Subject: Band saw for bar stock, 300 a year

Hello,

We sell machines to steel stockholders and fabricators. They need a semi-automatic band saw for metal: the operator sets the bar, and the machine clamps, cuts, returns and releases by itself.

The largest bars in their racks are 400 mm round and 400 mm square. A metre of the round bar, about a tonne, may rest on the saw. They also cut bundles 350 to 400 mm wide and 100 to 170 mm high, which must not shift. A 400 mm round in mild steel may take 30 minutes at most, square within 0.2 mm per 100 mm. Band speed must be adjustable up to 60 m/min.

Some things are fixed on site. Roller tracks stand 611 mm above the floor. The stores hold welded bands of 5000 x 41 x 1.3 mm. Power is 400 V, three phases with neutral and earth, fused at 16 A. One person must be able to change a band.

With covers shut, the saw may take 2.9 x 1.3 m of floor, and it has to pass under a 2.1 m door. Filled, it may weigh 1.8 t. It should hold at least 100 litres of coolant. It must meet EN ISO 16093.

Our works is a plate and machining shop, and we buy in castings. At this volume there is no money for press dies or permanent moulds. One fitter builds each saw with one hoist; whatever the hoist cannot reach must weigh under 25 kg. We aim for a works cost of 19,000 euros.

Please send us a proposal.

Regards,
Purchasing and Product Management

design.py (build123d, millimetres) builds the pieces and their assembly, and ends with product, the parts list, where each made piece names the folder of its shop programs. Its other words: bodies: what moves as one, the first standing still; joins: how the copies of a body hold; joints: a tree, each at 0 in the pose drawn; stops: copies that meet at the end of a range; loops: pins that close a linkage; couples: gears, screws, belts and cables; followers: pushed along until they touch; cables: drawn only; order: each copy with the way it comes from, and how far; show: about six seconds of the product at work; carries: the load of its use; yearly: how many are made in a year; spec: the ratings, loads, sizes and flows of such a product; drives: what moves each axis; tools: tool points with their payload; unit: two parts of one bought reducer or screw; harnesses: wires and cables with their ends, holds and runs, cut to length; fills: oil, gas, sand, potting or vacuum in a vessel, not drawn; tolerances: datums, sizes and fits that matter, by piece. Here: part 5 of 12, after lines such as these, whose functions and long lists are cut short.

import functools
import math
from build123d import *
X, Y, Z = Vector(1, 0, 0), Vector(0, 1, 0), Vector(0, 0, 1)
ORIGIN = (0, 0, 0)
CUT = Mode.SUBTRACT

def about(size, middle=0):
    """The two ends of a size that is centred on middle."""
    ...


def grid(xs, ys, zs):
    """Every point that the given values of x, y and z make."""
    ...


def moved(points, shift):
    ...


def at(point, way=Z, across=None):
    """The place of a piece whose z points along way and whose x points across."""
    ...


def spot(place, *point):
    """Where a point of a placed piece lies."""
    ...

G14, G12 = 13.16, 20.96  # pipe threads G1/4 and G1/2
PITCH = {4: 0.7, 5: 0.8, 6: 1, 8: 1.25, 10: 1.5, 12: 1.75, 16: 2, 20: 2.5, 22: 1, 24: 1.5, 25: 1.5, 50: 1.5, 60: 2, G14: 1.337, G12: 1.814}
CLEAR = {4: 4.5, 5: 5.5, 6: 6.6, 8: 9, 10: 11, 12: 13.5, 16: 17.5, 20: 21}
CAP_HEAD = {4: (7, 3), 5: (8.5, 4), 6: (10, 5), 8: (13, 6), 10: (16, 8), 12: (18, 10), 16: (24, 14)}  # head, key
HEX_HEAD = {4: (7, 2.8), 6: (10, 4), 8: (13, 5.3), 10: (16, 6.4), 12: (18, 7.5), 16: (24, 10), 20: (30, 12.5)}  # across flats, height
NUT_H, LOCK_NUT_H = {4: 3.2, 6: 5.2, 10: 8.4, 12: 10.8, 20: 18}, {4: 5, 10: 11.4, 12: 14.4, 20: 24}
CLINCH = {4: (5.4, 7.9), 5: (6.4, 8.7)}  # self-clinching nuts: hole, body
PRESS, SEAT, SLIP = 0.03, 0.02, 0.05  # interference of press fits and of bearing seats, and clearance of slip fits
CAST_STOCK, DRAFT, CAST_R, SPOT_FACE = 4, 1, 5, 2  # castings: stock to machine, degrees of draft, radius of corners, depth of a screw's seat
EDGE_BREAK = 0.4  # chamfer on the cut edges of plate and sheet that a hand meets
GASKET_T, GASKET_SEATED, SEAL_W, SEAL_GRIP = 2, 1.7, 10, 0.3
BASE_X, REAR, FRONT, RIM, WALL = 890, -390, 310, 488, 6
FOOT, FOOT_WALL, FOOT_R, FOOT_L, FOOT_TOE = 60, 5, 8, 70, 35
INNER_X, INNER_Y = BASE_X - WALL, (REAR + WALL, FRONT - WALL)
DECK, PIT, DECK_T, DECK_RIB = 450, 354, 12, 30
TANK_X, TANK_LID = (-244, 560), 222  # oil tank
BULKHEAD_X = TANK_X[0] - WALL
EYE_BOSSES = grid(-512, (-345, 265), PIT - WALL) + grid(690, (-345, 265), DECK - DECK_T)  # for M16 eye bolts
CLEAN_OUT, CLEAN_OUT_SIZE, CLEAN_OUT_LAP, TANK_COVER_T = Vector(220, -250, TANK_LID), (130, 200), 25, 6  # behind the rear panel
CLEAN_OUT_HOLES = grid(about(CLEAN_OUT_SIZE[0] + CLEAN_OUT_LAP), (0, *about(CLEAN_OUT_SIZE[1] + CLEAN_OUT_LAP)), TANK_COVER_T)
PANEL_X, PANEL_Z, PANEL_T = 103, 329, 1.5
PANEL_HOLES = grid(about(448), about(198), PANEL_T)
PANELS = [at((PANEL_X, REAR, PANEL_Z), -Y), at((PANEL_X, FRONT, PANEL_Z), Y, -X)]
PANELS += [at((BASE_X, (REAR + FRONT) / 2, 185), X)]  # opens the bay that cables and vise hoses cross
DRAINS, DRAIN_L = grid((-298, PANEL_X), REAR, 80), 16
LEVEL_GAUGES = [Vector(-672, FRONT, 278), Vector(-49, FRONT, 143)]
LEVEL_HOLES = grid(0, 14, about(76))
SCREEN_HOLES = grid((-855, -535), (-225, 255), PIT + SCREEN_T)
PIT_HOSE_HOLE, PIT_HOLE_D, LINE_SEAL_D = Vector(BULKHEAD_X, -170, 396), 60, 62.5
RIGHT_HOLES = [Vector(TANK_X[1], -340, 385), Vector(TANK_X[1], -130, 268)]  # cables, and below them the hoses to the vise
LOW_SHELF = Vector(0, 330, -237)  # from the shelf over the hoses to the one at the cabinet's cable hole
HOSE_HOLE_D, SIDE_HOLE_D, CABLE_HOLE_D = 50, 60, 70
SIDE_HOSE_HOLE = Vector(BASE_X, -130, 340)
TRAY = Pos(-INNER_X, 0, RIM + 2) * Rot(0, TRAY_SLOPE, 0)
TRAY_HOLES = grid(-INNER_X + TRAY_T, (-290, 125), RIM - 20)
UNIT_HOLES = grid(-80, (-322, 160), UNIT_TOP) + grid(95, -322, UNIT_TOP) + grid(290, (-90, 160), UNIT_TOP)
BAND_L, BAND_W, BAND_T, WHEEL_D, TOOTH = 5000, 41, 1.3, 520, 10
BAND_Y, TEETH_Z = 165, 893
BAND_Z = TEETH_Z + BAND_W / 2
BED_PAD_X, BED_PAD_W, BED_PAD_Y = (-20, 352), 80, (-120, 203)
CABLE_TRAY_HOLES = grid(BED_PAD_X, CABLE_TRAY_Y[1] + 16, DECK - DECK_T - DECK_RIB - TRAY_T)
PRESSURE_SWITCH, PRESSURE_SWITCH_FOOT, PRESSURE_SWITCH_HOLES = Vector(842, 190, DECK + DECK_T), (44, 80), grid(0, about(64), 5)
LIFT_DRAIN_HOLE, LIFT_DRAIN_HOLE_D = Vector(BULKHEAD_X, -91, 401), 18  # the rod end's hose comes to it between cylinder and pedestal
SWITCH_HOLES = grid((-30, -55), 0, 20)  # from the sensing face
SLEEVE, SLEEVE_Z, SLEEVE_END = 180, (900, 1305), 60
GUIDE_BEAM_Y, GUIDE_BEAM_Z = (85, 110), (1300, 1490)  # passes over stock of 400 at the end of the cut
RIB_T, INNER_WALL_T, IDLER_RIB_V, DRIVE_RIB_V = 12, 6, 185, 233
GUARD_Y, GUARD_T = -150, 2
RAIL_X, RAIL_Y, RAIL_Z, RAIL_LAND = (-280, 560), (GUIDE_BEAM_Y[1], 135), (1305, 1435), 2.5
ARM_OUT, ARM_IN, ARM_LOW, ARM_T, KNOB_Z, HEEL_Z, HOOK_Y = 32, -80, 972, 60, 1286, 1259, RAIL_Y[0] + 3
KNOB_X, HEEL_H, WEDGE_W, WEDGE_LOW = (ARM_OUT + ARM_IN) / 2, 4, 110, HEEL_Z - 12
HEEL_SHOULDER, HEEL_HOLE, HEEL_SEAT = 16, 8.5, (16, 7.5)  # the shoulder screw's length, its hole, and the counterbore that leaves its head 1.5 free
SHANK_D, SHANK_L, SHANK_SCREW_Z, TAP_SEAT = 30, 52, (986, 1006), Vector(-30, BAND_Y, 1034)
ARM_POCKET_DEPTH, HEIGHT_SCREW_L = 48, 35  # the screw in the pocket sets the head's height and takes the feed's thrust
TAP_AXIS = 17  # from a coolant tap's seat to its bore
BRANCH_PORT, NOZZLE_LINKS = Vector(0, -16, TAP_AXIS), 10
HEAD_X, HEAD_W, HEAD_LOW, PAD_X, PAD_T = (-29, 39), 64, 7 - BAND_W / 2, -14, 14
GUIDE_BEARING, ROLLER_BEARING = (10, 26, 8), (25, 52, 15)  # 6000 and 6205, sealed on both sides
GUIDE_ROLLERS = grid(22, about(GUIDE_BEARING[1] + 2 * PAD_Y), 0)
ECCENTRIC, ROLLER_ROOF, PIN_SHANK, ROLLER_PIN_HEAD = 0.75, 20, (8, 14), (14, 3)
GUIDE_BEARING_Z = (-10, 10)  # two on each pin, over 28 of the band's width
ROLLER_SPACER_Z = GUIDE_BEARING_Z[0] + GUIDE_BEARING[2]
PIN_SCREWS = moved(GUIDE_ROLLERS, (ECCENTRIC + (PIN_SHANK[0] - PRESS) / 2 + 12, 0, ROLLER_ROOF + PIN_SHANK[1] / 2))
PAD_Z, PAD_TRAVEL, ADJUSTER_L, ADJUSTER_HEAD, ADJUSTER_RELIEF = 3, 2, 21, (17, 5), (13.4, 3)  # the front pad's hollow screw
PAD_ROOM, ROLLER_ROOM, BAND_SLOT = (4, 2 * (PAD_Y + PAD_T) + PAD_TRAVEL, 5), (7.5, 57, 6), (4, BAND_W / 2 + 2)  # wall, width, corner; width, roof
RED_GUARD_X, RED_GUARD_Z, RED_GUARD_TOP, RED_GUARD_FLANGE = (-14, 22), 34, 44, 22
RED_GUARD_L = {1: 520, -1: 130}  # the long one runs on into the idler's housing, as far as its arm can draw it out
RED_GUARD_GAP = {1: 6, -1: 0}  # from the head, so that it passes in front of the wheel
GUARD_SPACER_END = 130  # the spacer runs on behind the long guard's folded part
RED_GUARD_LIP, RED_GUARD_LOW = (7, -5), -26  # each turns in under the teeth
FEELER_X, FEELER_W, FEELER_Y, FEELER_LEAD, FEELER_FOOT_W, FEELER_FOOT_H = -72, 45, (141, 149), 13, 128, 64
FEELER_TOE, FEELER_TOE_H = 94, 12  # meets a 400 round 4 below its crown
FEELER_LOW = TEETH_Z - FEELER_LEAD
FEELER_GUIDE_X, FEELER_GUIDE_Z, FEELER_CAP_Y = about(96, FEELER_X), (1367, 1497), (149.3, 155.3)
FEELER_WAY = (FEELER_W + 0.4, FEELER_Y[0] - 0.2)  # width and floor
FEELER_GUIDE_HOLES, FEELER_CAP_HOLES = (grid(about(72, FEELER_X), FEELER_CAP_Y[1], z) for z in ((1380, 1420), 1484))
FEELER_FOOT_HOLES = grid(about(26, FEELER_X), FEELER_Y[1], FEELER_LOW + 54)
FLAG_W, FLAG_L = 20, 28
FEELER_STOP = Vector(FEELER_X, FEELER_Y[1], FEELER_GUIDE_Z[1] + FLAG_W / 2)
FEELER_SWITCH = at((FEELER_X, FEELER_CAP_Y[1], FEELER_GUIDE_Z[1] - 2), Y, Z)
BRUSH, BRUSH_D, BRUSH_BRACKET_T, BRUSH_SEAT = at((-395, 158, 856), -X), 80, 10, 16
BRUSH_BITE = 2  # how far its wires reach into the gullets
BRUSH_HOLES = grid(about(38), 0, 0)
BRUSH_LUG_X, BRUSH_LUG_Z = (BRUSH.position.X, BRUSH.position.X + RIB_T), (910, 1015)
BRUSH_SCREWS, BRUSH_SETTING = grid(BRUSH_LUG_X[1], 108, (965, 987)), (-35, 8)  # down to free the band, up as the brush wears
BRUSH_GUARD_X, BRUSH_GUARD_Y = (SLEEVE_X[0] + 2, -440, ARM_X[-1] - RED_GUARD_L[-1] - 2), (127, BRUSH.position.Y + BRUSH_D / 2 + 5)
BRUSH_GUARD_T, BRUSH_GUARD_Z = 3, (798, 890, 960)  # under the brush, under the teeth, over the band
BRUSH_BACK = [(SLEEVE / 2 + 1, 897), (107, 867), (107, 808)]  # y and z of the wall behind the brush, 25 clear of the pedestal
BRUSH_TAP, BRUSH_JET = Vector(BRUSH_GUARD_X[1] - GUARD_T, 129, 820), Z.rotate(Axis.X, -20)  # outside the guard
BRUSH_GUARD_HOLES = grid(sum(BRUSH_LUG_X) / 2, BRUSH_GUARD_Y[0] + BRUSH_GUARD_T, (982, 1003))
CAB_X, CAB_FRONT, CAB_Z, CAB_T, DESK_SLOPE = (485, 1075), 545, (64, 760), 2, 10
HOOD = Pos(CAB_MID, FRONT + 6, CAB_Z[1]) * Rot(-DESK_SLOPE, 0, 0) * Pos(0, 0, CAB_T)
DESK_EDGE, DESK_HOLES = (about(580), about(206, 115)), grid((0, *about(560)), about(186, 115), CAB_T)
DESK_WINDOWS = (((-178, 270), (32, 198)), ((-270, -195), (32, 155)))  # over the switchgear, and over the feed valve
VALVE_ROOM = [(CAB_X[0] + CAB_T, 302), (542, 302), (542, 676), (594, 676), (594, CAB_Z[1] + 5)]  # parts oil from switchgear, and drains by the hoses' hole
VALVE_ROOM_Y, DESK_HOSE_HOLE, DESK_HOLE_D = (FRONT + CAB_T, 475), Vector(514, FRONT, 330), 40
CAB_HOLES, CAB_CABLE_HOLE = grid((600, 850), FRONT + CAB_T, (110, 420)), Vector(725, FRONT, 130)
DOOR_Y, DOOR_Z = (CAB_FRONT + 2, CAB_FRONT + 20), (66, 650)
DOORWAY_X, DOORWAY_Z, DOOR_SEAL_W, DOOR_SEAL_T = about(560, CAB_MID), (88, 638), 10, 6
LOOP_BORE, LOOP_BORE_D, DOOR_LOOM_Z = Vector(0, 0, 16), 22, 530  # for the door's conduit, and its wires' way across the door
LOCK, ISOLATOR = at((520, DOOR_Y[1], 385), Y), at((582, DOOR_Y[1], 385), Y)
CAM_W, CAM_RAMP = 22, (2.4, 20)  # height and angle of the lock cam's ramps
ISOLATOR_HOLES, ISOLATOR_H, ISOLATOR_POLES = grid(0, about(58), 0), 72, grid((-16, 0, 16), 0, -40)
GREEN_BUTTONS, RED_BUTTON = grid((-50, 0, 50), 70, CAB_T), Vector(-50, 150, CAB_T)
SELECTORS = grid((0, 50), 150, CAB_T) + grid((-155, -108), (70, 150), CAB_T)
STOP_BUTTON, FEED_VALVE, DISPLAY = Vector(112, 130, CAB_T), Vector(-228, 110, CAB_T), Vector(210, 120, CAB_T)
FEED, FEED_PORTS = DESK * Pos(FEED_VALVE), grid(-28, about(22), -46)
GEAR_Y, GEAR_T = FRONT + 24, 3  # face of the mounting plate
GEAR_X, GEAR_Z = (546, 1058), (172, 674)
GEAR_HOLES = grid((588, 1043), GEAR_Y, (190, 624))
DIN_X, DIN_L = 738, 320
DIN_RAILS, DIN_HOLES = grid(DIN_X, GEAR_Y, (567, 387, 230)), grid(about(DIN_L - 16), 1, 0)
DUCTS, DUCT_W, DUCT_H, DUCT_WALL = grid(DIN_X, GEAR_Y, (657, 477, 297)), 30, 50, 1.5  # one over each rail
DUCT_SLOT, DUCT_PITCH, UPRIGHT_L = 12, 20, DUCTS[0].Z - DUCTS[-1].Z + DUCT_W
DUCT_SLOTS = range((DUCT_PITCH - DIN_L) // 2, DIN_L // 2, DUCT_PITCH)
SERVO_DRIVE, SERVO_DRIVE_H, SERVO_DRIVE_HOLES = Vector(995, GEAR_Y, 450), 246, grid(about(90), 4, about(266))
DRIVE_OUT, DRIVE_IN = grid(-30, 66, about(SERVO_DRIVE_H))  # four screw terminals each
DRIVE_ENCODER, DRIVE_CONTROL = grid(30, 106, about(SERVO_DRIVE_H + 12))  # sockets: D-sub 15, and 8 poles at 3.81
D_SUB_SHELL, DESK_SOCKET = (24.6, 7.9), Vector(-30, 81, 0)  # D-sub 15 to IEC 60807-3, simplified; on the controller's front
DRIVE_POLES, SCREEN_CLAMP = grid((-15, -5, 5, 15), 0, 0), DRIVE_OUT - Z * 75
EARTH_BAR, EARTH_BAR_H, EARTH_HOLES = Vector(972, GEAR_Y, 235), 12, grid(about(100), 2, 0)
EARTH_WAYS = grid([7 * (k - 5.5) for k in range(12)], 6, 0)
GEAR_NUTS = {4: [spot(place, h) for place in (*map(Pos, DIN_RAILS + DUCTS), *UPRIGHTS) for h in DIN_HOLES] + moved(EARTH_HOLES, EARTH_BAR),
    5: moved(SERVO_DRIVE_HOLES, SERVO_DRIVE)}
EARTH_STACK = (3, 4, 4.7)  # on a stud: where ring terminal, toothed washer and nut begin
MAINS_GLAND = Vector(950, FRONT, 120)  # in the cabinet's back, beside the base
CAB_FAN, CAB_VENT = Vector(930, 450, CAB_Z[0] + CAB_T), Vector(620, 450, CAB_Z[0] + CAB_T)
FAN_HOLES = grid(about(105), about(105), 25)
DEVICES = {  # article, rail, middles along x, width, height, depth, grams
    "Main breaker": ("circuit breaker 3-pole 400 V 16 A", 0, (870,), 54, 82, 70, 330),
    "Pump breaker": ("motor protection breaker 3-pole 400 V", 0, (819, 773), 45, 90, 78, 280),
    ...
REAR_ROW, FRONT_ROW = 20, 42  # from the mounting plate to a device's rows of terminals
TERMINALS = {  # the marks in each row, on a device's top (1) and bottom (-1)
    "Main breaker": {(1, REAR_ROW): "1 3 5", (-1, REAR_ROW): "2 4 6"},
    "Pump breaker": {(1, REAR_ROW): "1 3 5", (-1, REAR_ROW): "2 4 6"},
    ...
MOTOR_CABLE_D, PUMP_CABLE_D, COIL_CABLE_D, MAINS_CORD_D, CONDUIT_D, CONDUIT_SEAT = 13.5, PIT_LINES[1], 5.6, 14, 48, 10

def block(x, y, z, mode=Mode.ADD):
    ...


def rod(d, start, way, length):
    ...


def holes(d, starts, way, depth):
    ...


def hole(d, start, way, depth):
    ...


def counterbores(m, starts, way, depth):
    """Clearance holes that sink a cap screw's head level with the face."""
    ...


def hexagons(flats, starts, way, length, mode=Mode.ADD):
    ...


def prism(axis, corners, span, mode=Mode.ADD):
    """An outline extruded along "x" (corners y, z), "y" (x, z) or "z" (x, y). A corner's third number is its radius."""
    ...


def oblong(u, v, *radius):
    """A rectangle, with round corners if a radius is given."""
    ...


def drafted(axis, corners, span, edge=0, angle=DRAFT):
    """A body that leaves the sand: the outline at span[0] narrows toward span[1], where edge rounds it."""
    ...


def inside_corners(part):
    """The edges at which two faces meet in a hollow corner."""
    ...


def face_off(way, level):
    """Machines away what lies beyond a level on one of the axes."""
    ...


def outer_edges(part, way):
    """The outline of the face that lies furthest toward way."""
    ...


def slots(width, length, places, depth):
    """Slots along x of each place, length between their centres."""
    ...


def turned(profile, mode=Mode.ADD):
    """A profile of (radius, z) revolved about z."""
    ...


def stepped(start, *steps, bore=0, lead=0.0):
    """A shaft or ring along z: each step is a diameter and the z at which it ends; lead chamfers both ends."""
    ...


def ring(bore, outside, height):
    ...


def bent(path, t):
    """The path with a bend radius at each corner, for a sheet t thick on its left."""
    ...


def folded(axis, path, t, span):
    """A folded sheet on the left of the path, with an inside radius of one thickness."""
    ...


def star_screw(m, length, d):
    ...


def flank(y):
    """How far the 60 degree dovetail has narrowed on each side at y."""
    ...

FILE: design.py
def arm_casting(hand):
    """hand 1: the movable arm; -1: the fixed arm, its mirror image. It is parted at its front."""
    rear, front, top, low = RAIL_Y[1] - CAST_STOCK, RAIL_Y[1] + ARM_T + CAST_STOCK, GUIDE_BEAM_Z[1] - 2, ARM_LOW - CAST_STOCK - 1
    inner, outer = ARM_IN - 0.75, ARM_OUT + 0.75
    outline = [(outer, low), (outer, top), (inner, top), (inner, 1222, 30), (-outer, 1050, 30), (-outer, low)]
    pocket = [(20, 1055, 8), (20, 1140, 20), (-68, 1228, 8), (-19, 1055, 8)]
    with BuildPart() as p:
        add(drafted("y", [(hand * x, *rest) for x, *rest in outline], (front, rear)))
        add(drafted("y", oblong((hand * inner, hand * outer), (RAIL_Z[1] - flank(HOOK_Y) - CAST_STOCK - 1, top)), (front, HOOK_Y)))
        fillet(inside_corners(p.part), 3)
        add(drafted("y", [(hand * x, *rest) for x, *rest in pocket], (rear, rear + ARM_POCKET_DEPTH), CAST_R, 2), mode=CUT)
    return p.part


def guide_arm(hand):
    rear = RAIL_Y[1]
    with BuildPart() as p:
        add(arm_casting(hand))
        face_off(Y, rear + ARM_T)
        face_off(-Z, ARM_LOW)
        prism("x", [(HOOK_Y, ARM_LOW), (HOOK_Y, RAIL_Z[1] - flank(HOOK_Y)), (rear, RAIL_Z[1] - flank(rear)), (rear, ARM_LOW)], about(200), CUT)
        hole(CLEAR[12], (hand * KNOB_X, rear, KNOB_Z), Y, ARM_T)
        hole(6, (hand * KNOB_X, rear, HEEL_Z), Y, 18)
        hole(SHANK_D, (0, BAND_Y, ARM_LOW), Z, SHANK_L + 2)
        hole(10, (0, BAND_Y, ARM_LOW), Z, SHANK_L + HEIGHT_SCREW_L)
        holes(10, grid(0, rear, SHANK_SCREW_Z), Y, ARM_T / 2)
        hole(10, TAP_SEAT, X, 16)
        hole(18, TAP_SEAT, -X, 5)
    return p.part


def make_movable_arm():
    return guide_arm(1)


def make_fixed_arm():
    return guide_arm(-1)


def make_arm_wedge():
    """Hangs free on a shoulder screw; the knob rocks it on its narrow heel, and so draws the arm onto the dovetail."""
    back, face, relief, (low, high) = HOOK_Y, RAIL_Y[1], RAIL_Y[1] - RAIL_LAND, about(HEEL_H, HEEL_Z)
    with BuildPart() as p:
        prism("x", [(back, WEDGE_LOW), (back, RAIL_Z[0] + flank(back)), (relief, RAIL_Z[0]), (relief, high), (face, high), (face, low), (relief, low),
            (relief, WEDGE_LOW)], about(WEDGE_W))
        hole(HEEL_HOLE, (0, back, HEEL_Z), Y, face - back)
        hole(HEEL_SEAT[0], (0, back, HEEL_Z), Y, HEEL_SEAT[1])
        hole(12, (0, back, KNOB_Z), Y, face - back)
    return p.part


def make_heel_screw():
    with BuildPart() as p:
        stepped(-11, (6, 0), (8, HEEL_SHOULDER), (13, HEEL_SHOULDER + 5.5))
        hexagons(4, [Z * (HEEL_SHOULDER + 5.5)], -Z, 3.3, CUT)
    return p.part


def make_heel_washer():
    """Keeps the slack wedge's heel square on the arm."""
    r, t, rise = 7.5, 0.5, HOOK_Y + HEEL_SEAT[1] + HEEL_SHOULDER - RAIL_Y[1] + 0.2
    with BuildPart() as p:
        with BuildSketch(Plane.XZ):
            with BuildLine():
                for z in (0, t):
                    ThreePointArc((-r, z), (0, rise - t + z), (r, z))
                for x in (-r, r):
                    Line((x, 0), (x, t))
            make_face()
        extrude(amount=r, both=True)
        turned(oblong((4.2, r - 0.05), (0, 2 * rise)), Mode.INTERSECT)
    return p.part


def make_arm_knob():
    return star_screw(12, ARM_T + 20, 56)


def guide_head(hand):
    """About the middle of the band; +x points away from the cut, and the operator stands at y = hand."""
    top, (slot, roof), front = ARM_LOW - BAND_Z, BAND_SLOT, hand * HEAD_W / 2
    with BuildPart() as p:
        block(HEAD_X, about(HEAD_W), (HEAD_LOW, top))
        stepped(top - 1, (SHANK_D - SLIP, top + SHANK_L), lead=1)
        block(HEAD_X, about(slot), (HEAD_LOW, roof), CUT)
        for (wall, width, corner), mouth, middle, level in ((PAD_ROOM, -50, hand * PAD_TRAVEL / 2, roof), (ROLLER_ROOM, 50, 0, ROLLER_ROOF)):
            prism("z", oblong((mouth, wall), about(width, middle), corner), (HEAD_LOW, level), CUT)
        hole(16, (PAD_X, 0, BAND_W / 2 + SLIP), Z, 10)
        holes(PIN_SHANK[0], moved(GUIDE_ROLLERS, X * ECCENTRIC), Z, ROLLER_ROOF + PIN_SHANK[1] + 2)
        holes(5, [(HEAD_X[1], s.Y, s.Z) for s in PIN_SCREWS], -X, 16)
        counterbores(8, [(PAD_X, -front, PAD_Z)], Y * hand, 20)
        hole(16, (PAD_X, front, PAD_Z), Y * -hand, 20)
        holes(6, grid(RED_GUARD_X, front, RED_GUARD_Z), Y * -hand, 12)
    return p.part


def make_movable_guide_head():
    return guide_head(1)


def make_fixed_guide_head():
    return guide_head(-1)


def make_pad_adjuster():
    """Sets the front pad to the band; the screw through it draws the pad back against it and locks it."""
    (flats, height), (neck, relief) = ADJUSTER_HEAD, ADJUSTER_RELIEF
    with BuildPart() as p:
        turned([(0, 0), (7, 0), (8, 1), (8, ADJUSTER_L - relief), (neck / 2, ADJUSTER_L - relief), (neck / 2, ADJUSTER_L), (0, ADJUSTER_L)])
        hexagons(flats, [Z * ADJUSTER_L], Z, height)
        hole(CLEAR[8], ORIGIN, Z, ADJUSTER_L + height)
    return p.part


def make_side_pad():
    with BuildPart() as p:
        block(about(26), about(30), (0, PAD_T))
        hole(8, (0, 0, PAD_T), -Z, 10)
    return p.part


def make_back_pad():
    with BuildPart() as p:
        stepped(0, (16 - SLIP, 10), lead=0.5)
    return p.part


def make_roller_pin():
    """An eccentric: turned by the slot in its head, it sets the bearings to the band."""
    (head, height), seat = ROLLER_PIN_HEAD, GUIDE_BEARING_Z[0]
    with BuildPart() as p:
        stepped(seat - height, (head, seat), (GUIDE_BEARING[0] + 0.01, ROLLER_ROOF))
        rod(PIN_SHANK[0] - PRESS, (ECCENTRIC, 0, ROLLER_ROOF), Z, PIN_SHANK[1])
        block(about(2), about(head), (seat - height, seat - height / 2), CUT)
    return p.part


def make_roller_spacer():
    return ring(GUIDE_BEARING[0] + 0.2, ROLLER_PIN_HEAD[0], GUIDE_BEARING_Z[1] - ROLLER_SPACER_Z)


def make_coolant_tap():
    """A ball valve with a nozzle, on a stud; the nozzle points along +x."""
    with BuildPart() as p:
        stepped(-10, (10, 0), (17.5, 4), (14, 10))
        block(about(30), about(16), (9, 25))
        rod(10, (-35, 0, TAP_AXIS), X, 60)
        rod(7, (25, 0, TAP_AXIS), X, 45)
        block((-4, 22), (8, 12), about(8, TAP_AXIS))
    return p.part


def make_branch_tap():
    """The fixed guide's tap; its side port feeds the jointed nozzle."""
    with BuildPart() as p:
        add(make_coolant_tap())
        rod(14, BRANCH_PORT, Y, 10)
        hole(10, BRANCH_PORT, Y, 10)
    return p.part


def make_jointed_nozzle():
    """Ball-jointed links, bent by hand to flood the cut."""
    with BuildLine() as hose:
        Spline((0, 0, 10), (10, 20, 36), (36, 70, 42), (66, 94, 36), tangents=(Z, Vector(3, 1, -1).normalized()))
    balls = [hose.line @ (k / NOZZLE_LINKS) for k in range(NOZZLE_LINKS + 1)]
    with BuildPart() as p:
        stepped(-8, (10, 8))
        hexagons(14, [ORIGIN], Z, 5)
        for a, b in zip(balls, balls[1:]):
            with Locations(Plane((a + b) / 2, z_dir=b - a)):
                Cylinder(5.5, (b - a).length)
        with Locations(*balls):
            Sphere(6.5)
        with Locations(Plane(balls[-1], z_dir=hose.line % 1)):
            Cone(6, 2.5, 24, align=(Align.CENTER, Align.CENTER, Align.MIN))
    return p.part


def red_guard_holes(hand):
    """On the guard's front face."""
    return grid([hand * x for x in RED_GUARD_X], HEAD_W / 2 + RED_GUARD_GAP[hand] + GUARD_T, RED_GUARD_Z)


def red_guard(hand):
    face, top, root = red_guard_holes(hand)[0].Y, RED_GUARD_TOP, hand * (HEAD_X[1] + 3)
    under = [(RED_GUARD_LIP[1], RED_GUARD_LOW), (RED_GUARD_LIP[0], RED_GUARD_LOW), (RED_GUARD_LIP[0], HEAD_LOW)]
    with BuildPart() as p:
        folded("x", [*under, (face, HEAD_LOW), (face, top), (face - RED_GUARD_FLANGE, top)], GUARD_T, (root, hand * RED_GUARD_L[hand]))
        block((hand * (HEAD_X[0] + 1), root), (face - GUARD_T, face), (HEAD_LOW + 2 * GUARD_T, top - 2 * GUARD_T))
        block((hand * (HEAD_X[0] + 1), hand * HEAD_X[1]), (face - GUARD_T, face), (HEAD_LOW, 0))
        holes(CLEAR[6], red_guard_holes(hand), -Y, GUARD_T)
        hole(25, (hand * PAD_X, face, PAD_Z), -Y, GUARD_T)
    return p.part


def make_long_band_guard():
    return red_guard(1)


def make_short_band_guard():
    return red_guard(-1)


def make_guard_spacer():
    """Welded behind the long guard's flat root, it carries the folded part from the guide head."""
    gap, face = RED_GUARD_GAP[1], HEAD_W / 2
    with BuildPart() as p:
        prism("y", oblong((HEAD_X[0] + 1, GUARD_SPACER_END), (HEAD_LOW + 2 * GUARD_T, RED_GUARD_TOP - 2 * GUARD_T)), (face, face + gap))
        block((HEAD_X[0] + 1, HEAD_X[1]), (face, face + gap), (0, RED_GUARD_TOP))
        prism("y", oblong((HEAD_X[0] - 20, PAD_X + 14), (HEAD_LOW - 20, PAD_Z + 14), 12), (face, face + gap), CUT)  # clears the pad's adjuster
        holes(CLEAR[6], red_guard_holes(1), -Y, GUARD_T + gap)
    return p.part


def make_feeler_bar():
    with BuildPart() as p:
        block(about(FEELER_W, FEELER_X), FEELER_Y, (FEELER_LOW + 40, FEELER_STOP.Z + FLAG_W / 2))
        holes(CLEAR[4], FEELER_FOOT_HOLES, -Y, 8)
        hole(6, FEELER_STOP, -Y, 8)
    return p.part


def make_feeler_flag():
    """The feeler hangs by it; it lies 2 over the switch's face, and leaves its range after a lift of 3."""
    with BuildPart() as p:
        block(about(FLAG_W), (0, FLAG_L), about(FLAG_W))
        hole(CLEAR[6], ORIGIN, Y, FLAG_L)
    return p.part


def make_feeler_foot():
    half = [(FEELER_FOOT_W / 2, 0), (FEELER_FOOT_W / 2, 5), (24, FEELER_FOOT_H)]
    with BuildPart() as p:
        prism("y", half + [(-x, z) for x, z in half[::-1]], (-4, 0))
        prism("y", oblong((0, FEELER_TOE), (0, FEELER_TOE_H), 2), (-4, 0))
        holes(4, [(h.X - FEELER_X, 0, h.Z - FEELER_LOW) for h in FEELER_FOOT_HOLES], -Y, 4)
    return p.part


def make_feeler_guide():
    with BuildPart() as p:
        block(FEELER_GUIDE_X, (RAIL_Y[1], FEELER_CAP_Y[0]), FEELER_GUIDE_Z)
        block(about(FEELER_WAY[0], FEELER_X), (FEELER_WAY[1], FEELER_CAP_Y[0]), FEELER_GUIDE_Z, CUT)
        holes(CLEAR[6], FEELER_GUIDE_HOLES, -Y, FEELER_CAP_Y[1] - RAIL_Y[1])
        holes(6, FEELER_CAP_HOLES, -Y, FEELER_CAP_Y[1] - RAIL_Y[1])
    return p.part


def make_feeler_cap():
    with BuildPart() as p:
        block(FEELER_GUIDE_X, FEELER_CAP_Y, FEELER_GUIDE_Z)
        holes(CLEAR[6], FEELER_GUIDE_HOLES + FEELER_CAP_HOLES, -Y, 6)
        holes(4, [spot(FEELER_SWITCH, h.X, h.Y, 0) for h in SWITCH_HOLES], -Y, 6)
    return p.part

def make_brush_lug():
    """The brush's bracket slides in its slot, and the guard is screwed to its edge."""
    low, high = (screw + Z * way for screw, way in zip(BRUSH_SCREWS, BRUSH_SETTING))
    with BuildPart() as p:
        block(BRUSH_LUG_X, (SLEEVE / 2, BRUSH_GUARD_Y[0]), BRUSH_LUG_Z)
        slots(CLEAR[8], high.Z - low.Z, [at((low + high) / 2, -X, Z)], RIB_T)
        holes(6, BRUSH_GUARD_HOLES, -Y, BRUSH_GUARD_T + 12)
    return p.part


def make_brush_bracket():
    x, y, z = BRUSH.position
    root, front, nose, top = BRUSH_BACK[0][0], BRUSH_GUARD_Y[0] - 1, y + BRUSH_D / 2, BRUSH_SCREWS[1].Z + 13
    with BuildPart() as p:
        prism("x", [(root, top), (front, top, 8), (front, z + 26, 8), (nose, z + 26, 8), (nose, BRUSH_BACK[-1][1], 8), *BRUSH_BACK[::-1]],
            (x - BRUSH_BRACKET_T, x))
        holes(8, BRUSH_SCREWS, -X, RIB_T + BRUSH_BRACKET_T)
        hole(12, BRUSH.position, -X, BRUSH_BRACKET_T)
        holes(CLEAR[6], [spot(BRUSH, h) for h in BRUSH_HOLES], -X, BRUSH_BRACKET_T)
    return p.part


def make_brush_shield():
    """Closes the brush behind; it is set with the bracket."""
    with BuildPart() as p:
        folded("x", BRUSH_BACK, GUARD_T, (BRUSH_GUARD_X[1] + 2, BRUSH.position.X - BRUSH_BRACKET_T))
    return p.part


def make_brush_guard():
    """Covers the brush, and the band from the short guard to the drive wheel's housing. It is unscrewed to change the band."""
    (left, stem, right), (back, face), (low, teeth, top), t = BRUSH_GUARD_X, BRUSH_GUARD_Y, BRUSH_GUARD_Z, BRUSH_GUARD_T
    bracket = BRUSH.position.X
    with BuildPart() as p:
        folded("x", [(back, BRUSH_LUG_Z[1]), (back, top), (face, top), (face, teeth + t)], t, (left, right))
        folded("x", [(face, top - t), (face, teeth), (face - 28, teeth)], t, (bracket + t, right))  # turns in as far as the brush's motor
        block((left, bracket), (face, face + t), (teeth - GUARD_T, teeth + t))
        block((stem - GUARD_T, bracket), (face, face + t), (low - GUARD_T, teeth))
        holes(CLEAR[6], BRUSH_GUARD_HOLES, -Y, t)
    return p.part


def make_brush_pan():
    """Closes the guard under the teeth and round the brush. Chips leave by its slots; the tap's jet comes up through its hole."""
    (left, stem, _), face, (low, teeth, _), (rear, knee) = BRUSH_GUARD_X, BRUSH_GUARD_Y[1], BRUSH_GUARD_Z, BRUSH_BACK[1]
    right, tail, under = BRUSH.position.X, SLEEVE / 2 - 15, low - GUARD_T
    with BuildPart() as p:
        folded("y", [(right, low), (stem, low), (stem, teeth), (left, teeth)], GUARD_T, (tail, face))
        prism("x", [(tail, under), (rear, under), (rear, knee), (tail, teeth - 3 * GUARD_T)], (left, right), CUT)
        slots(8, 60, [at(middle, -Z, Y) for middle in grid((stem + 12, stem + 26), BRUSH.position.Y, low)], GUARD_T)
        hole(CLEAR[10], BRUSH_TAP, X, GUARD_T)
        hole(10, BRUSH_TAP - X * TAP_AXIS + BRUSH_JET * ((teeth - BRUSH_TAP.Z) / BRUSH_JET.Z), -Z, GUARD_T)
    return p.part


def make_brush_motor():
    with BuildPart() as p:
        stepped(-80, (46, -28), (52, 0), lead=1)
        hole(10.1, ORIGIN, -Z, 25)
        holes(6, BRUSH_HOLES, -Z, 12)
    return p.part


def make_brush_shaft():
    with BuildPart() as p:
        stepped(-24.9, (10, BRUSH_SEAT), (8, BRUSH_SEAT + 16))
    return p.part


def make_wire_brush():
    with BuildPart() as p:
        stepped(0, (36, 3), (BRUSH_D - 2 * BRUSH_BITE, 15), (36, 18), bore=8)
    return p.part


# ---------------------------------------------------------------- control cabinet


def desk_z(y):
    """The height of the cabinet's sloping top edge."""
    return CAB_Z[1] - (y - FRONT - 6) * math.tan(math.radians(DESK_SLOPE))


def make_cabinet_shell():
    with BuildPart() as p:
        folded("z", [(CAB_X[0], CAB_FRONT), (CAB_X[0], FRONT), (CAB_X[1], FRONT), (CAB_X[1], CAB_FRONT)], CAB_T, CAB_Z)
        prism("x", [(FRONT + 6, CAB_Z[1]), (CAB_FRONT - 3, desk_z(CAB_FRONT - 3)), (CAB_FRONT, desk_z(CAB_FRONT) - 3), (CAB_FRONT, CAB_Z[1])], CAB_X, CUT)
        sides = [outer_edges(p.part, way) for way in (X, -X)]
        chamfer([e for side in sides for e in (side.sort_by(Axis.Z)[0], side.sort_by(Axis.Y)[-1])], EDGE_BREAK)
        holes(CLEAR[6], CAB_HOLES, -Y, CAB_T)
        hole(CABLE_HOLE_D, CAB_CABLE_HOLE, Y, CAB_T)
        hole(DESK_HOLE_D, DESK_HOSE_HOLE, Y, CAB_T)
        hole(25.5, MAINS_GLAND, Y, CAB_T)
    return p.part


def make_cabinet_floor():
    with BuildPart() as p:
        prism("z", oblong((CAB_X[0] + CAB_T, CAB_X[1] - CAB_T), (FRONT + CAB_T, CAB_FRONT), CAB_T), (CAB_Z[0], CAB_Z[0] + CAB_T))
        chamfer(outer_edges(p.part, -Z), EDGE_BREAK)
        holes(110, (CAB_FAN, CAB_VENT), -Z, CAB_T)
        holes(CLINCH[4][0], moved(FAN_HOLES, CAB_FAN) + moved(FAN_HOLES, CAB_VENT), -Z, 30)
    return p.part


def make_valve_partition():
    (rear, front), left = VALVE_ROOM_Y, VALVE_ROOM[0][0]
    with BuildPart() as p:
        folded("y", VALVE_ROOM, CAB_T, VALVE_ROOM_Y)
        prism("x", [(rear, desk_z(rear)), (front, desk_z(front)), (front, VALVE_ROOM[-1][1]), (rear, VALVE_ROOM[-1][1])], CAB_X, CUT)
        prism("z", [(left, rear), (left + CAB_T, rear), (left, rear + CAB_T)], CAB_Z, CUT)  # clears the shell's bend
    return p.part


def make_partition_front():
    front = VALVE_ROOM_Y[1]
    top = desk_z(front + CAB_T)
    with BuildPart() as p:
        prism("y", [*bent(VALVE_ROOM, CAB_T)[:-1], (VALVE_ROOM[-1][0], top), (VALVE_ROOM[0][0], top)], (front, front + CAB_T))
    return p.part


def make_cabinet_hood():
    with BuildPart() as p:
        folded("x", [(FRONT, desk_z(FRONT)), (CAB_FRONT, desk_z(CAB_FRONT)), (CAB_FRONT, DOOR_Z[1] + 3)], CAB_T, CAB_X)
        chamfer(outer_edges(p.part, Y).sort_by(Axis.Z)[:-1], EDGE_BREAK)
        for window in DESK_WINDOWS:
            with Locations(HOOD * Pos(*(sum(span) / 2 for span in window))):
                Box(*(b - a for a, b in window), 10, mode=CUT)
        holes(CLINCH[4][0], [spot(HOOD, h) for h in DESK_HOLES], -Plane(HOOD).z_dir, 6)
    return p.part


def make_control_panel():
    places = [*GREEN_BUTTONS, RED_BUTTON, *SELECTORS, STOP_BUTTON, FEED_VALVE, DISPLAY]
    with BuildPart() as p:
        prism("z", oblong(*DESK_EDGE, 4), (0, CAB_T))
        chamfer(outer_edges(p.part, Z), EDGE_BREAK)
        holes(22.5, places, -Z, CAB_T)  # 22 holes to IEC 60947-5-1, notched 3.2 wide to 24.1 across
        with Locations(*places):
            Box(3.2, 24.1 - 22.5 / 2, CAB_T, align=(Align.CENTER, Align.MIN, Align.MAX), mode=CUT)
        holes(CLEAR[4], DESK_HOLES, -Z, CAB_T)
    return p.part


def make_panel_gasket():
    with BuildPart() as p:
        prism("z", oblong(*DESK_EDGE, 4), (0, GASKET_T))
        for window in DESK_WINDOWS:
            prism("z", oblong(*window, 4), (0, GASKET_T), CUT)
        holes(CLEAR[4], DESK_HOLES, -Z, GASKET_T)
    return p.part


def make_cabinet_door():
    (back, face), gap = DOOR_Y, 2 * CAB_T + 1
    with BuildPart() as p:
        folded("z", [(CAB_X[1], back), (CAB_X[1], face), (CAB_X[0], face), (CAB_X[0], back)], CAB_T, (DOOR_Z[0] + gap, DOOR_Z[1] - gap))
        folded("x", [(back, DOOR_Z[0]), (face, DOOR_Z[0]), (face, DOOR_Z[1]), (back, DOOR_Z[1])], CAB_T, (CAB_X[0] + gap, CAB_X[1] - gap))
        chamfer([outer_edges(p.part, way).sort_by(Axis.Y)[0] for way in (X, -X, Z, -Z)], EDGE_BREAK)
        hole(22.5, LOCK.position, -Y, CAB_T)
        hole(46, ISOLATOR.position, -Y, CAB_T)
        holes(CLEAR[4], [spot(ISOLATOR, h) for h in ISOLATOR_HOLES], -Y, CAB_T)
    return p.part


def make_door_strike():
    """Frames the doorway; the lock's cam turns behind it."""
    span = (CAB_FRONT - CAB_T, CAB_FRONT)
    with BuildPart() as p:
        block((CAB_X[0] + CAB_T, CAB_X[1] - CAB_T), span, (CAB_Z[0] + CAB_T, DOOR_Z[1] + 10))
        block(DOORWAY_X, span, DOORWAY_Z, CUT)
    return p.part


def make_door_lip():
    """Two of these stand round the doorway, and press a third of the way into the door's seal."""
    x, z = ((b - a) / 2 for a, b in (DOORWAY_X, DOORWAY_Z))
    with BuildPart() as p:
        folded("y", [(-x, -z), (-x, z), (x + CAB_T, z)], CAB_T, (0, DOOR_Y[1] - CAB_T - 2 * DOOR_SEAL_T / 3 - CAB_FRONT))
    return p.part


def make_door_seal():
    span = (DOOR_Y[1] - CAB_T - DOOR_SEAL_T, DOOR_Y[1] - CAB_T)
    with BuildPart() as p:
        for out, mode in (((CAB_T + DOOR_SEAL_W) / 2, Mode.ADD), ((CAB_T - DOOR_SEAL_W) / 2, CUT)):
            block((DOORWAY_X[0] - out, DOORWAY_X[1] + out), span, (DOORWAY_Z[0] - out, DOORWAY_Z[1] + out), mode)
    return p.part


def make_loop_clamp():
    with BuildPart() as p:
        block(about(44), about(30), (0, 3))
        prism("y", oblong(about(34), (0, 2 * LOOP_BORE.Z), 3), about(24))
        hole(LOOP_BORE_D, LOOP_BORE - Y * 12, Y, 24)
    return p.part


def make_side_peg():
    with BuildPart() as p:
        stepped(0, (12, 22), lead=1)
    return p.part


def make_door_hinge_pin():
    with BuildPart() as p:
        stepped(-30, (12, 0), (7, 24))
        block((-7, -3), (-20, -2), (-30, 0))
    return p.part


def make_door_hinge_eye():
    with BuildPart() as p:
        stepped(0.1, (12, 30))
        block((-7, -3), (2, 14), (0.1, 30))
        hole(7.1, ORIGIN, Z, 26)
    return p.part


def make_lock_barrel():
    with BuildPart() as p:
        stepped(-18, (22, 0), (30, 4), bore=12.1)
    return p.part


LOCK_DEPTH = DOOR_Y[1] - CAB_FRONT + CAB_T


def make_lock_spindle():
    with BuildPart() as p:
        stepped(-LOCK_DEPTH, (12, 4.1), (20, 14))
        hole(14, Z * 14, -Z, 8)
        rod(5, Z * 14, -Z, 8)
        block(about(3), about(10), (6, 12))  # only the key turns it
        block(about(8), about(8), (-LOCK_DEPTH - 2.8, -LOCK_DEPTH))
        hole(5, (0, 0, -LOCK_DEPTH - 3), Z, 12)
    return p.part


def make_lock_cam():
    """Its ramps draw the door into the seal."""
    rise, angle = CAM_RAMP
    with BuildPart() as p:
        prism("z", oblong((-31, 10), about(CAM_W), 4), (-3, 0))
        block(about(8.2), about(8.2), (-3, 0), CUT)
        for y in about(CAM_W):
            prism("x", [(y, 0), (y, -rise), (y - math.copysign(rise / math.tan(math.radians(angle)), y), 0)], (-31, 10), CUT)
    return p.part


def make_isolator():
    with BuildPart() as p:
        prism("z", oblong(about(60), about(ISOLATOR_H), 4), (-70, -CAB_T))
        for way in (Y, -Y):
            holes(5, moved(ISOLATOR_POLES, way * ISOLATOR_H / 2), -way, 9)
        hole(8.1, ORIGIN, -Z, 30)
        holes(4, ISOLATOR_HOLES, -Z, 14)
    return p.part


def make_isolator_knob():
    with BuildPart() as p:
        stepped(-29.9, (8, 0.1 - CAB_T), (44, 8))
        prism("z", oblong(about(42), about(12), 4), (8, 28))
    return p.part


def make_panel_nut():
    with BuildPart() as p:
        stepped(0, (29, 6), bore=22, lead=0.5)
    return p.part


def make_push_button():
    with BuildPart() as p:
        stepped(-42, (22, 0), (29, 8), (23, 13), lead=1)
    return p.part


def make_selector():
    with BuildPart() as p:
        stepped(-42, (22, 0), (29, 9), lead=1)
        prism("z", oblong(about(7), about(24), 2), (9, 20))
    return p.part


def make_emergency_stop():
    with BuildPart() as p:
        stepped(-45, (22, 0), (29, 14), (40, 28), lead=3)
    return p.part


def make_stop_legend():
    with BuildPart() as p:
        stepped(0, (60, 1), bore=22.5)
    return p.part


def make_feed_valve():
    with BuildPart() as p:
        block((-40, 20), about(44), (FEED_PORTS[0].Z, -CAB_T))
        stepped(-CAB_T, (22, 7))
        hole(8.1, (0, 0, 7), -Z, 37)
        holes(G14, FEED_PORTS, Z, 12)
    return p.part


def make_feed_stem():
    with BuildPart() as p:
        stepped(-29.9, (8, 17))
    return p.part


def make_feed_knob():
    with BuildPart() as p:
        stepped(1, (56, 4), (38, 20), lead=1.5)
        hole(32, ORIGIN, Z, 8)
        hole(8, ORIGIN, Z, 17)
        with Locations((0, 0, 4)), PolarLocations(24, 11, angular_range=330):
            Box(6, 0.6, 0.6, mode=CUT)
    return p.part


def make_speed_display():
    with BuildPart() as p:
        stepped(-36, (22, 0))
        prism("z", oblong(about(72), about(40), 3), (0, 10))
        block(about(58), about(26), (9, 10), CUT)
    return p.part


def make_mains_gland():
    with BuildPart() as p:
        stepped(-12, (25, 0), (27, 26))
        hexagons(30, [ORIGIN], Z, 6)
        hole(MAINS_CORD_D, (0, 0, -12), Z, 38)
    return p.part


def make_mains_gland_nut():
    with BuildPart() as p:
        hexagons(32, [ORIGIN], Z, 6)
        hole(25, ORIGIN, Z, 6)
    return p.part


def make_plate_stud():
    with BuildPart() as p:
        stepped(0, (16, GEAR_Y - GEAR_T - FRONT - CAB_T), bore=6)
    return p.part


def make_mounting_plate():
    with BuildPart() as p:
        prism("y", oblong(GEAR_X, GEAR_Z, 4), (GEAR_Y - GEAR_T, GEAR_Y))
        holes(CLEAR[6], GEAR_HOLES, -Y, GEAR_T)
        for m, points in GEAR_NUTS.items():
            holes(CLINCH[m][0], points, -Y, 12)
    return p.part


def make_din_rail():
    """DIN rail 35 x 7.5."""
    half = [(0, 13.5), (6.5, 13.5), (6.5, 17.5), (7.5, 17.5), (7.5, 12.5), (1, 12.5)]
    with BuildPart() as p:
        prism("x", half + [(y, -z) for y, z in half[::-1]], about(DIN_L))
        holes(CLEAR[4], DIN_HOLES, -Y, 1)
    return p.part


def duct(length, middles):
    block(about(length), (0, DUCT_H), about(DUCT_W))
    block(about(length), (1, DUCT_H), about(DUCT_W - 2 * DUCT_WALL), CUT)
    with Locations(*grid(middles, DUCT_H / 2 + 5, 0)):
        Box(DUCT_SLOT, DUCT_H, DUCT_W, mode=CUT)
    with Locations(*grid(0, DUCT_H - 3, about(DUCT_W))):
        Box(length, 2, 1.2, mode=CUT)  # the cover's barbs catch here
    holes(CLEAR[4], DIN_HOLES, -Y, 1)


def make_wire_duct():
    with BuildPart() as p:
        duct(DIN_L, DUCT_SLOTS)
    return p.part


def make_upright_duct():
    """Its fingers are broken out where the level ducts meet it."""
    levels = [int(level.Z - DUCTS[1].Z) for level in DUCTS]
    with BuildPart() as p:
        duct(UPRIGHT_L, range(levels[-1], levels[0] + 1, DUCT_PITCH))
        for level in levels:
            block(about(2 * DUCT_PITCH - DUCT_SLOT, level), (1, DUCT_H), (0, DUCT_W), CUT)
    return p.part


def make_duct_cover(length):
    half = [(0, 0), (-2, 0), (-2, -0.5), (-4, 0), (-4, 1), (DUCT_WALL, 1)]
    with BuildPart() as p:
        prism("x", [(DUCT_H + y, side * (DUCT_W / 2 + z)) for side in (1, -1) for y, z in half[::side]], about(length))
    return p.part


def terminal_row(name, side, level):
    """Where the wires enter one row of a device's terminals, by their marks."""
    (width, height), marks = DEVICES[name][3:5], TERMINALS[name][side, level].split()
    pitch = min(width / len(marks), 18 if level == REAR_ROW else 10)
    return {mark: Vector(pitch * (k - (len(marks) - 1) / 2), level, side * height / 2) for k, mark in enumerate(marks)}


def make_device(name):
    """Switchgear that clips over a DIN rail."""
    width, height, depth = DEVICES[name][3:6]
    with BuildPart() as p:
        block(about(width), (4, 0.7 * depth), about(height))
        block(about(width), (4, depth), about(0.55 * height))
        for side, level in TERMINALS[name]:
            mouths = terminal_row(name, side, level).values()
            d = min(6, 0.7 * width / len(mouths))
            holes(d, mouths, Z * -side, 9)
            holes(d, [(mouth.X, 0.7 * depth, mouth.Z - side * level / 3) for mouth in mouths], -Y, 3)  # for the screwdriver
        if name == "Controller":
            block(about(D_SUB_SHELL[0], DESK_SOCKET.X), (depth, DESK_SOCKET.Y), about(D_SUB_SHELL[1]))
        if name.endswith("breaker"):
            prism("x", [(depth, -2), (depth, 10), (depth + 9, 14), (depth + 10, 9)], about(width - 8))  # its toggle
        prism("x", [(4, -17.6), (6.4, -17), (6.4, -17.55), (7.5, -17.55), (7.5, 17.55), (6.4, 17.55), (6.4, 17), (4, 17.6)], about(width), CUT)
    return p.part


def make_servo_drive():
    with BuildPart() as p:
        block(about(120), (0, 4), about(284))
        prism("y", oblong(about(120), about(SERVO_DRIVE_H), 4), (4, 175))
        block(about(70), (173, 175), (50, 100), CUT)
        holes(CLEAR[5], SERVO_DRIVE_HOLES, -Y, 4)
        for row, way in ((DRIVE_IN, -Z), (DRIVE_OUT, Z)):
            holes(6, moved(DRIVE_POLES, row), way, 10)
        for mouth, (width, depth) in ((DRIVE_ENCODER, D_SUB_SHELL), (DRIVE_CONTROL, (32, 7))):
            block(about(width, mouth.X), about(depth, mouth.Y), (0, mouth.Z))
        block(about(24, SCREEN_CLAMP.X), about(3, SCREEN_CLAMP.Y - 10), (SCREEN_CLAMP.Z - 7, DRIVE_OUT.Z))  # carries the clamp for the motor cable's screen
        rod(20, SCREEN_CLAMP - Z * 7, Z, 14)
        hole(MOTOR_CABLE_D, SCREEN_CLAMP - Z * 7, Z, 14)
    return p.part


def make_earth_stud():
    with BuildPart() as p:
        stepped(0, (18, EARTH_STACK[0]), (6, 14))
    return p.part


def make_earth_washer():
    with BuildPart() as p:
        stepped(EARTH_STACK[1], (11, EARTH_STACK[2]), bore=6.4)
        with PolarLocations(5.5, 8):
            Box(2.4, 1.8, 20, mode=CUT)
    return p.part


def make_earth_bar():
    with BuildPart() as p:
        block(about(112), (0, EARTH_HOLES[0].Y), about(EARTH_BAR_H))
        block(about(86), (0, 12), about(EARTH_BAR_H))
        holes(CLEAR[4], EARTH_HOLES, -Y, 8)
        holes(4.5, moved(EARTH_WAYS, -Z * EARTH_BAR_H / 2), Z, EARTH_BAR_H)
    return p.part


def fan_frame():
    prism("z", oblong(about(120), about(120), 6), (0, 25))
    holes(CLEAR[4], FAN_HOLES, -Z, 25)
    hole(112, ORIGIN, Z, 25)


def make_cabinet_fan():
    with BuildPart() as p:
        fan_frame()
        with Locations((0, 0, 12)), PolarLocations(37, 5):
            Box(40, 30, 1.5, rotation=(30, 0, 0))
        rod(44, (0, 0, 2), Z, 21)
    return p.part


def make_cabinet_filter():
    with BuildPart() as p:
        fan_frame()
        with Locations(*grid(0, range(-48, 49, 12), 3)):
            Box(116, 7, 6)
        holes(CLEAR[4], FAN_HOLES, -Z, 25)
    return p.part


# ---------------------------------------------------------------- standard fasteners


@functools.cache
def make_fastener(article):
    """A screw, nut or dowel by its article, such as "ISO4762 M8x20"."""
    standard, size = article.split()
    m, length = (*map(int, size.lstrip("M").split("x")), 0)[:2]
    with BuildPart() as p:
        if standard == "ISO4762":
            stepped(-length, (m, 0), (CAP_HEAD[m][0], m), lead=0.5)
            hexagons(CAP_HEAD[m][1], [(0, 0, m)], -Z, 0.55 * m, CUT)
        elif standard == "ISO4017":
            rod(m, ORIGIN, -Z, length)
            hexagons(HEX_HEAD[m][0], [ORIGIN], Z, HEX_HEAD[m][1])
        elif standard == "ISO7380":
            turned([(0, -length), (m / 2, -length), (m / 2, 0), (0.9 * m, 0), (0.9 * m, 0.1 * m), (0.7 * m, 0.36 * m), (0.4 * m, 0.55 * m), (0, 0.55 * m)])
            hexagons(0.62 * m, [(0, 0, 0.55 * m)], -Z, 0.35 * m, CUT)
        elif standard == "ISO10642":
            turned([(0, -length), (m / 2, -length), (m / 2, -0.62 * m), (1.12 * m, 0), (0, 0)])
            hexagons(0.62 * m, [ORIGIN], -Z, 0.45 * m, CUT)
        elif standard == "ISO2338":
            stepped(0, (m, length), lead=m / 10)
        elif standard == "ISO4026":
            stepped(-length, (m, 0), lead=0.6)
            hexagons(m / 2, [ORIGIN], -Z, m / 2, CUT)
        elif standard == "CLINCH":
            stepped(-0.9, (CLINCH[m][0], 0), (CLINCH[m][1], 2), bore=m)
        else:
            flats = HEX_HEAD[m][0]
            hexagons(flats, [ORIGIN], Z, m / 2 if standard == "ISO4035" else NUT_H[m])
            if standard in ("ISO7040", "ISO10511"):  # the collar round a nylon insert
                turned([(0, NUT_H[m]), (0.47 * flats, NUT_H[m]), (0.4 * flats, LOCK_NUT_H[m]), (0, LOCK_NUT_H[m])])
            hole(m, ORIGIN, Z, 2 * m)
    return p.part


# ---------------------------------------------------------------- parts list: what each piece is, what carries it, and where its copies stand

PIECES, PLACES, BODIES = {}, {}, {"base": []}
HOME = Location()
GREY, RED, BLUE, DARK = "#74787d paint", "#c4161f paint", "#1d55a0 paint", "#26282b paint"
BRIGHT, BLACK, ZINC, PLASTIC = "steel", "blackened steel", "zinc steel", "black plastic"
PLATE, SHEET, C45, ALLOY, IRON, DUCTILE = "mild steel S235", "steel DC01", "steel C45", "alloy steel 42CrMo4", "cast iron", "ductile iron"
STRONG_IRON, BRONZE, NBR, RUBBER = "cast iron GJL-300", "bronze CuSn12", "rubber NBR", "black rubber"


def fit(name, body, *places):
    """Adds copies of a piece to a body."""
    for place in places:
        PLACES.setdefault(name, []).append(place)
        BODIES.setdefault(body, []).append(f"{name}-{len(PLACES[name])}")


def made(name, material, finish, body, *places, **more):
    PIECES[name] = {"folder": name.lower().replace(" ", "_"), "material": material, "finish": finish, **more}
    fit(name, body, *places)


def bought(name, article, finish, grams, body, *places, **more):
    PIECES[name] = {"bought": article, "finish": finish, "grams": grams, **more}
    fit(name, body, *places)


def standard(name, article, body, *places, **more):
    PIECES[name] = {"bought": article, **more}
    fit(name, body, *places)


def screws(name, article, body, points, way, *hosts, **more):
    """Fasteners at the points of each host, with their heads toward way; returns the names of these copies."""
    before = len(PLACES.get(name, ()))
    standard(name, article, body, *[host * at(p, way) for host in hosts or [HOME] for p in points], **more)
    return [f"{name}-{k + 1}" for k in range(before, len(PLACES[name]))]


def tapped(d, mouths, way, depth, male=False, pitch=None):
    return [{"male": male, "d": d, "pitch": pitch or PITCH[d], "from": Vector(p), "to": Vector(p) + way * depth} for p in mouths]


def stud(d, start, end, pitch=None):
    """An outside thread along z."""
    return tapped(d, [(0, 0, start)], Z, end - start, male=True, pitch=pitch)


def rod_thread(shoulder, m, length):
    return stud(m, shoulder, shoulder + length)


# Base
made("Base floor", PLATE, GREY, "base", HOME)
made("Rear wall", PLATE, GREY, "base", HOME)
made("Front wall", PLATE, GREY, "base", HOME)
made("Left wall", PLATE, GREY, "base", HOME)
made("Right wall", PLATE, GREY, "base", HOME)
made("Splash lip", PLATE, GREY, "base", HOME)
made("Bulkhead", PLATE, GREY, "base", HOME)
made("Right bulkhead", PLATE, GREY, "base", HOME)
made("Cable shelf", PLATE, GREY, "base", HOME, Pos(LOW_SHELF))
made("Tank baffle", PLATE, GREY, "base", HOME)
made("Tank lid", PLATE, GREY, "base", HOME)
made("Lid boss", PLATE, GREY, "base", *[Pos(h.X, h.Y, TANK_LID - WALL) for h in UNIT_HOLES])
made("Deck", PLATE, GREY, "base", HOME)
made("Deck kerb", PLATE, GREY, "base", Pos(BULKHEAD_X + WALL / 2, 0, DECK))
made("Switch pad", PLATE, GREY, "base", Pos(PRESSURE_SWITCH))
made("Window lintel", PLATE, GREY, "base", at((PANEL_X, INNER_Y[0], 0)), at((PANEL_X, INNER_Y[1], 0), Z, -X))
made("Deck rib", PLATE, GREY, "base", *[Pos(x, 0, DECK - DECK_T) for x in BED_PAD_X])
made("Pit deck", PLATE, GREY, "base", HOME)
made("Overflow collar", PLATE, GREY, "base", HOME)
made("Pit rib", PLATE, GREY, "base", HOME)
made("Column pad", PLATE, GREY, "base", HOME)
made("Eye boss", PLATE, GREY, "base", *map(Pos, EYE_BOSSES))
bought("Eye plug", "rubber blanking plug for M16", "#74787d plastic", 3, "base", *[Pos(p + Z * DECK_T) for p in EYE_BOSSES], material=NBR)
made("Bed pad", PLATE, GREY, "base", *[Pos(x, 0, DECK) for x in BED_PAD_X])
made("Foot", PLATE, GREY, "base", *[Pos(k * (BASE_X - FOOT / 2), y, 0) * Rot(0, 0, turn) for k in (-1, 0, 1) for y, turn in ((REAR, 0), (FRONT, 180))])
made("Drain socket", PLATE, GREY, "base", *[at(p, -Y) for p in DRAINS], threads=tapped(G12, [Z * DRAIN_L], -Z, DRAIN_L))
bought("Drain plug", "screw plug G1/2 with sealing ring", BLACK, 45, "base", *[at(p - Y * DRAIN_L, -Y) for p in DRAINS], threads=stud(G12, 0, -12))
made("Louvre panel", SHEET, GREY, "base", *PANELS)
LOUVRE_SCREWS = screws("Panel screw", "ISO7380 M6x10", "base", PANEL_HOLES, Z, *PANELS, finish=ZINC)
made("Chip screen", SHEET, ZINC, "base", HOME)
SCREEN_SCREWS = screws("Panel screw", "ISO7380 M6x10", "base", SCREEN_HOLES, Z, finish=ZINC)
made("Side tray", SHEET, GREY, "base", TRAY)
screws("Tray screw", "ISO7380 M6x8", "base", TRAY_HOLES, X)
bought("Level gauge", "tank level gauge, 76 between bolts", "aluminium", 130, "base", *map(Pos, LEVEL_GAUGES))
bought("Level gauge bolt", "hollow bolt M10x30 with sealing rings", ZINC, 22, "base", *[at(g + h, Y) for g in LEVEL_GAUGES for h in LEVEL_HOLES],
    threads=stud(10, -12, -30))
bought("Gauge nut", "weld nut DIN 929 M10", GREY, 10, "base", *[at((g.X, INNER_Y[1], g.Z + h.Z), -Y) for g in LEVEL_GAUGES for h in LEVEL_HOLES],
    material=PLATE, threads=tapped(10, [ORIGIN], Z, 8))
made("Cover gasket", NBR, RUBBER, "base", Pos(CLEAN_OUT))
made("Tank cover", PLATE, GREY, "base", Pos(CLEAN_OUT + Z * GASKET_SEATED))
screws("Tank cover screw", "ISO4017 M6x16", "base", CLEAN_OUT_HOLES, Z, *PLACES["Tank cover"])
made("Cable tray", "galvanised steel DX51D", ZINC, "base", HOME)
screws("Cable tray screw", "ISO4017 M6x10", "base", CABLE_TRAY_HOLES, -Z)
bought("Hose grommet", "rubber grommet 50 for 6 plate", RUBBER, 12, "base", at(RIGHT_HOLES[1], X), material=NBR)
bought("Line seal", "split two-hole sealing grommet 60 for 6 plate", RUBBER, 40, "base", at(PIT_HOSE_HOLE, X), material=NBR)
bought("Drain grommet", "push-in sealing grommet 18 for a hose of 12", RUBBER, 3, "base", at(LIFT_DRAIN_HOLE, X), material=NBR)
bought("Side grommet", "rubber grommet 60 for 6 plate", RUBBER, 14, "base", at(SIDE_HOSE_HOLE, -X), material=NBR)
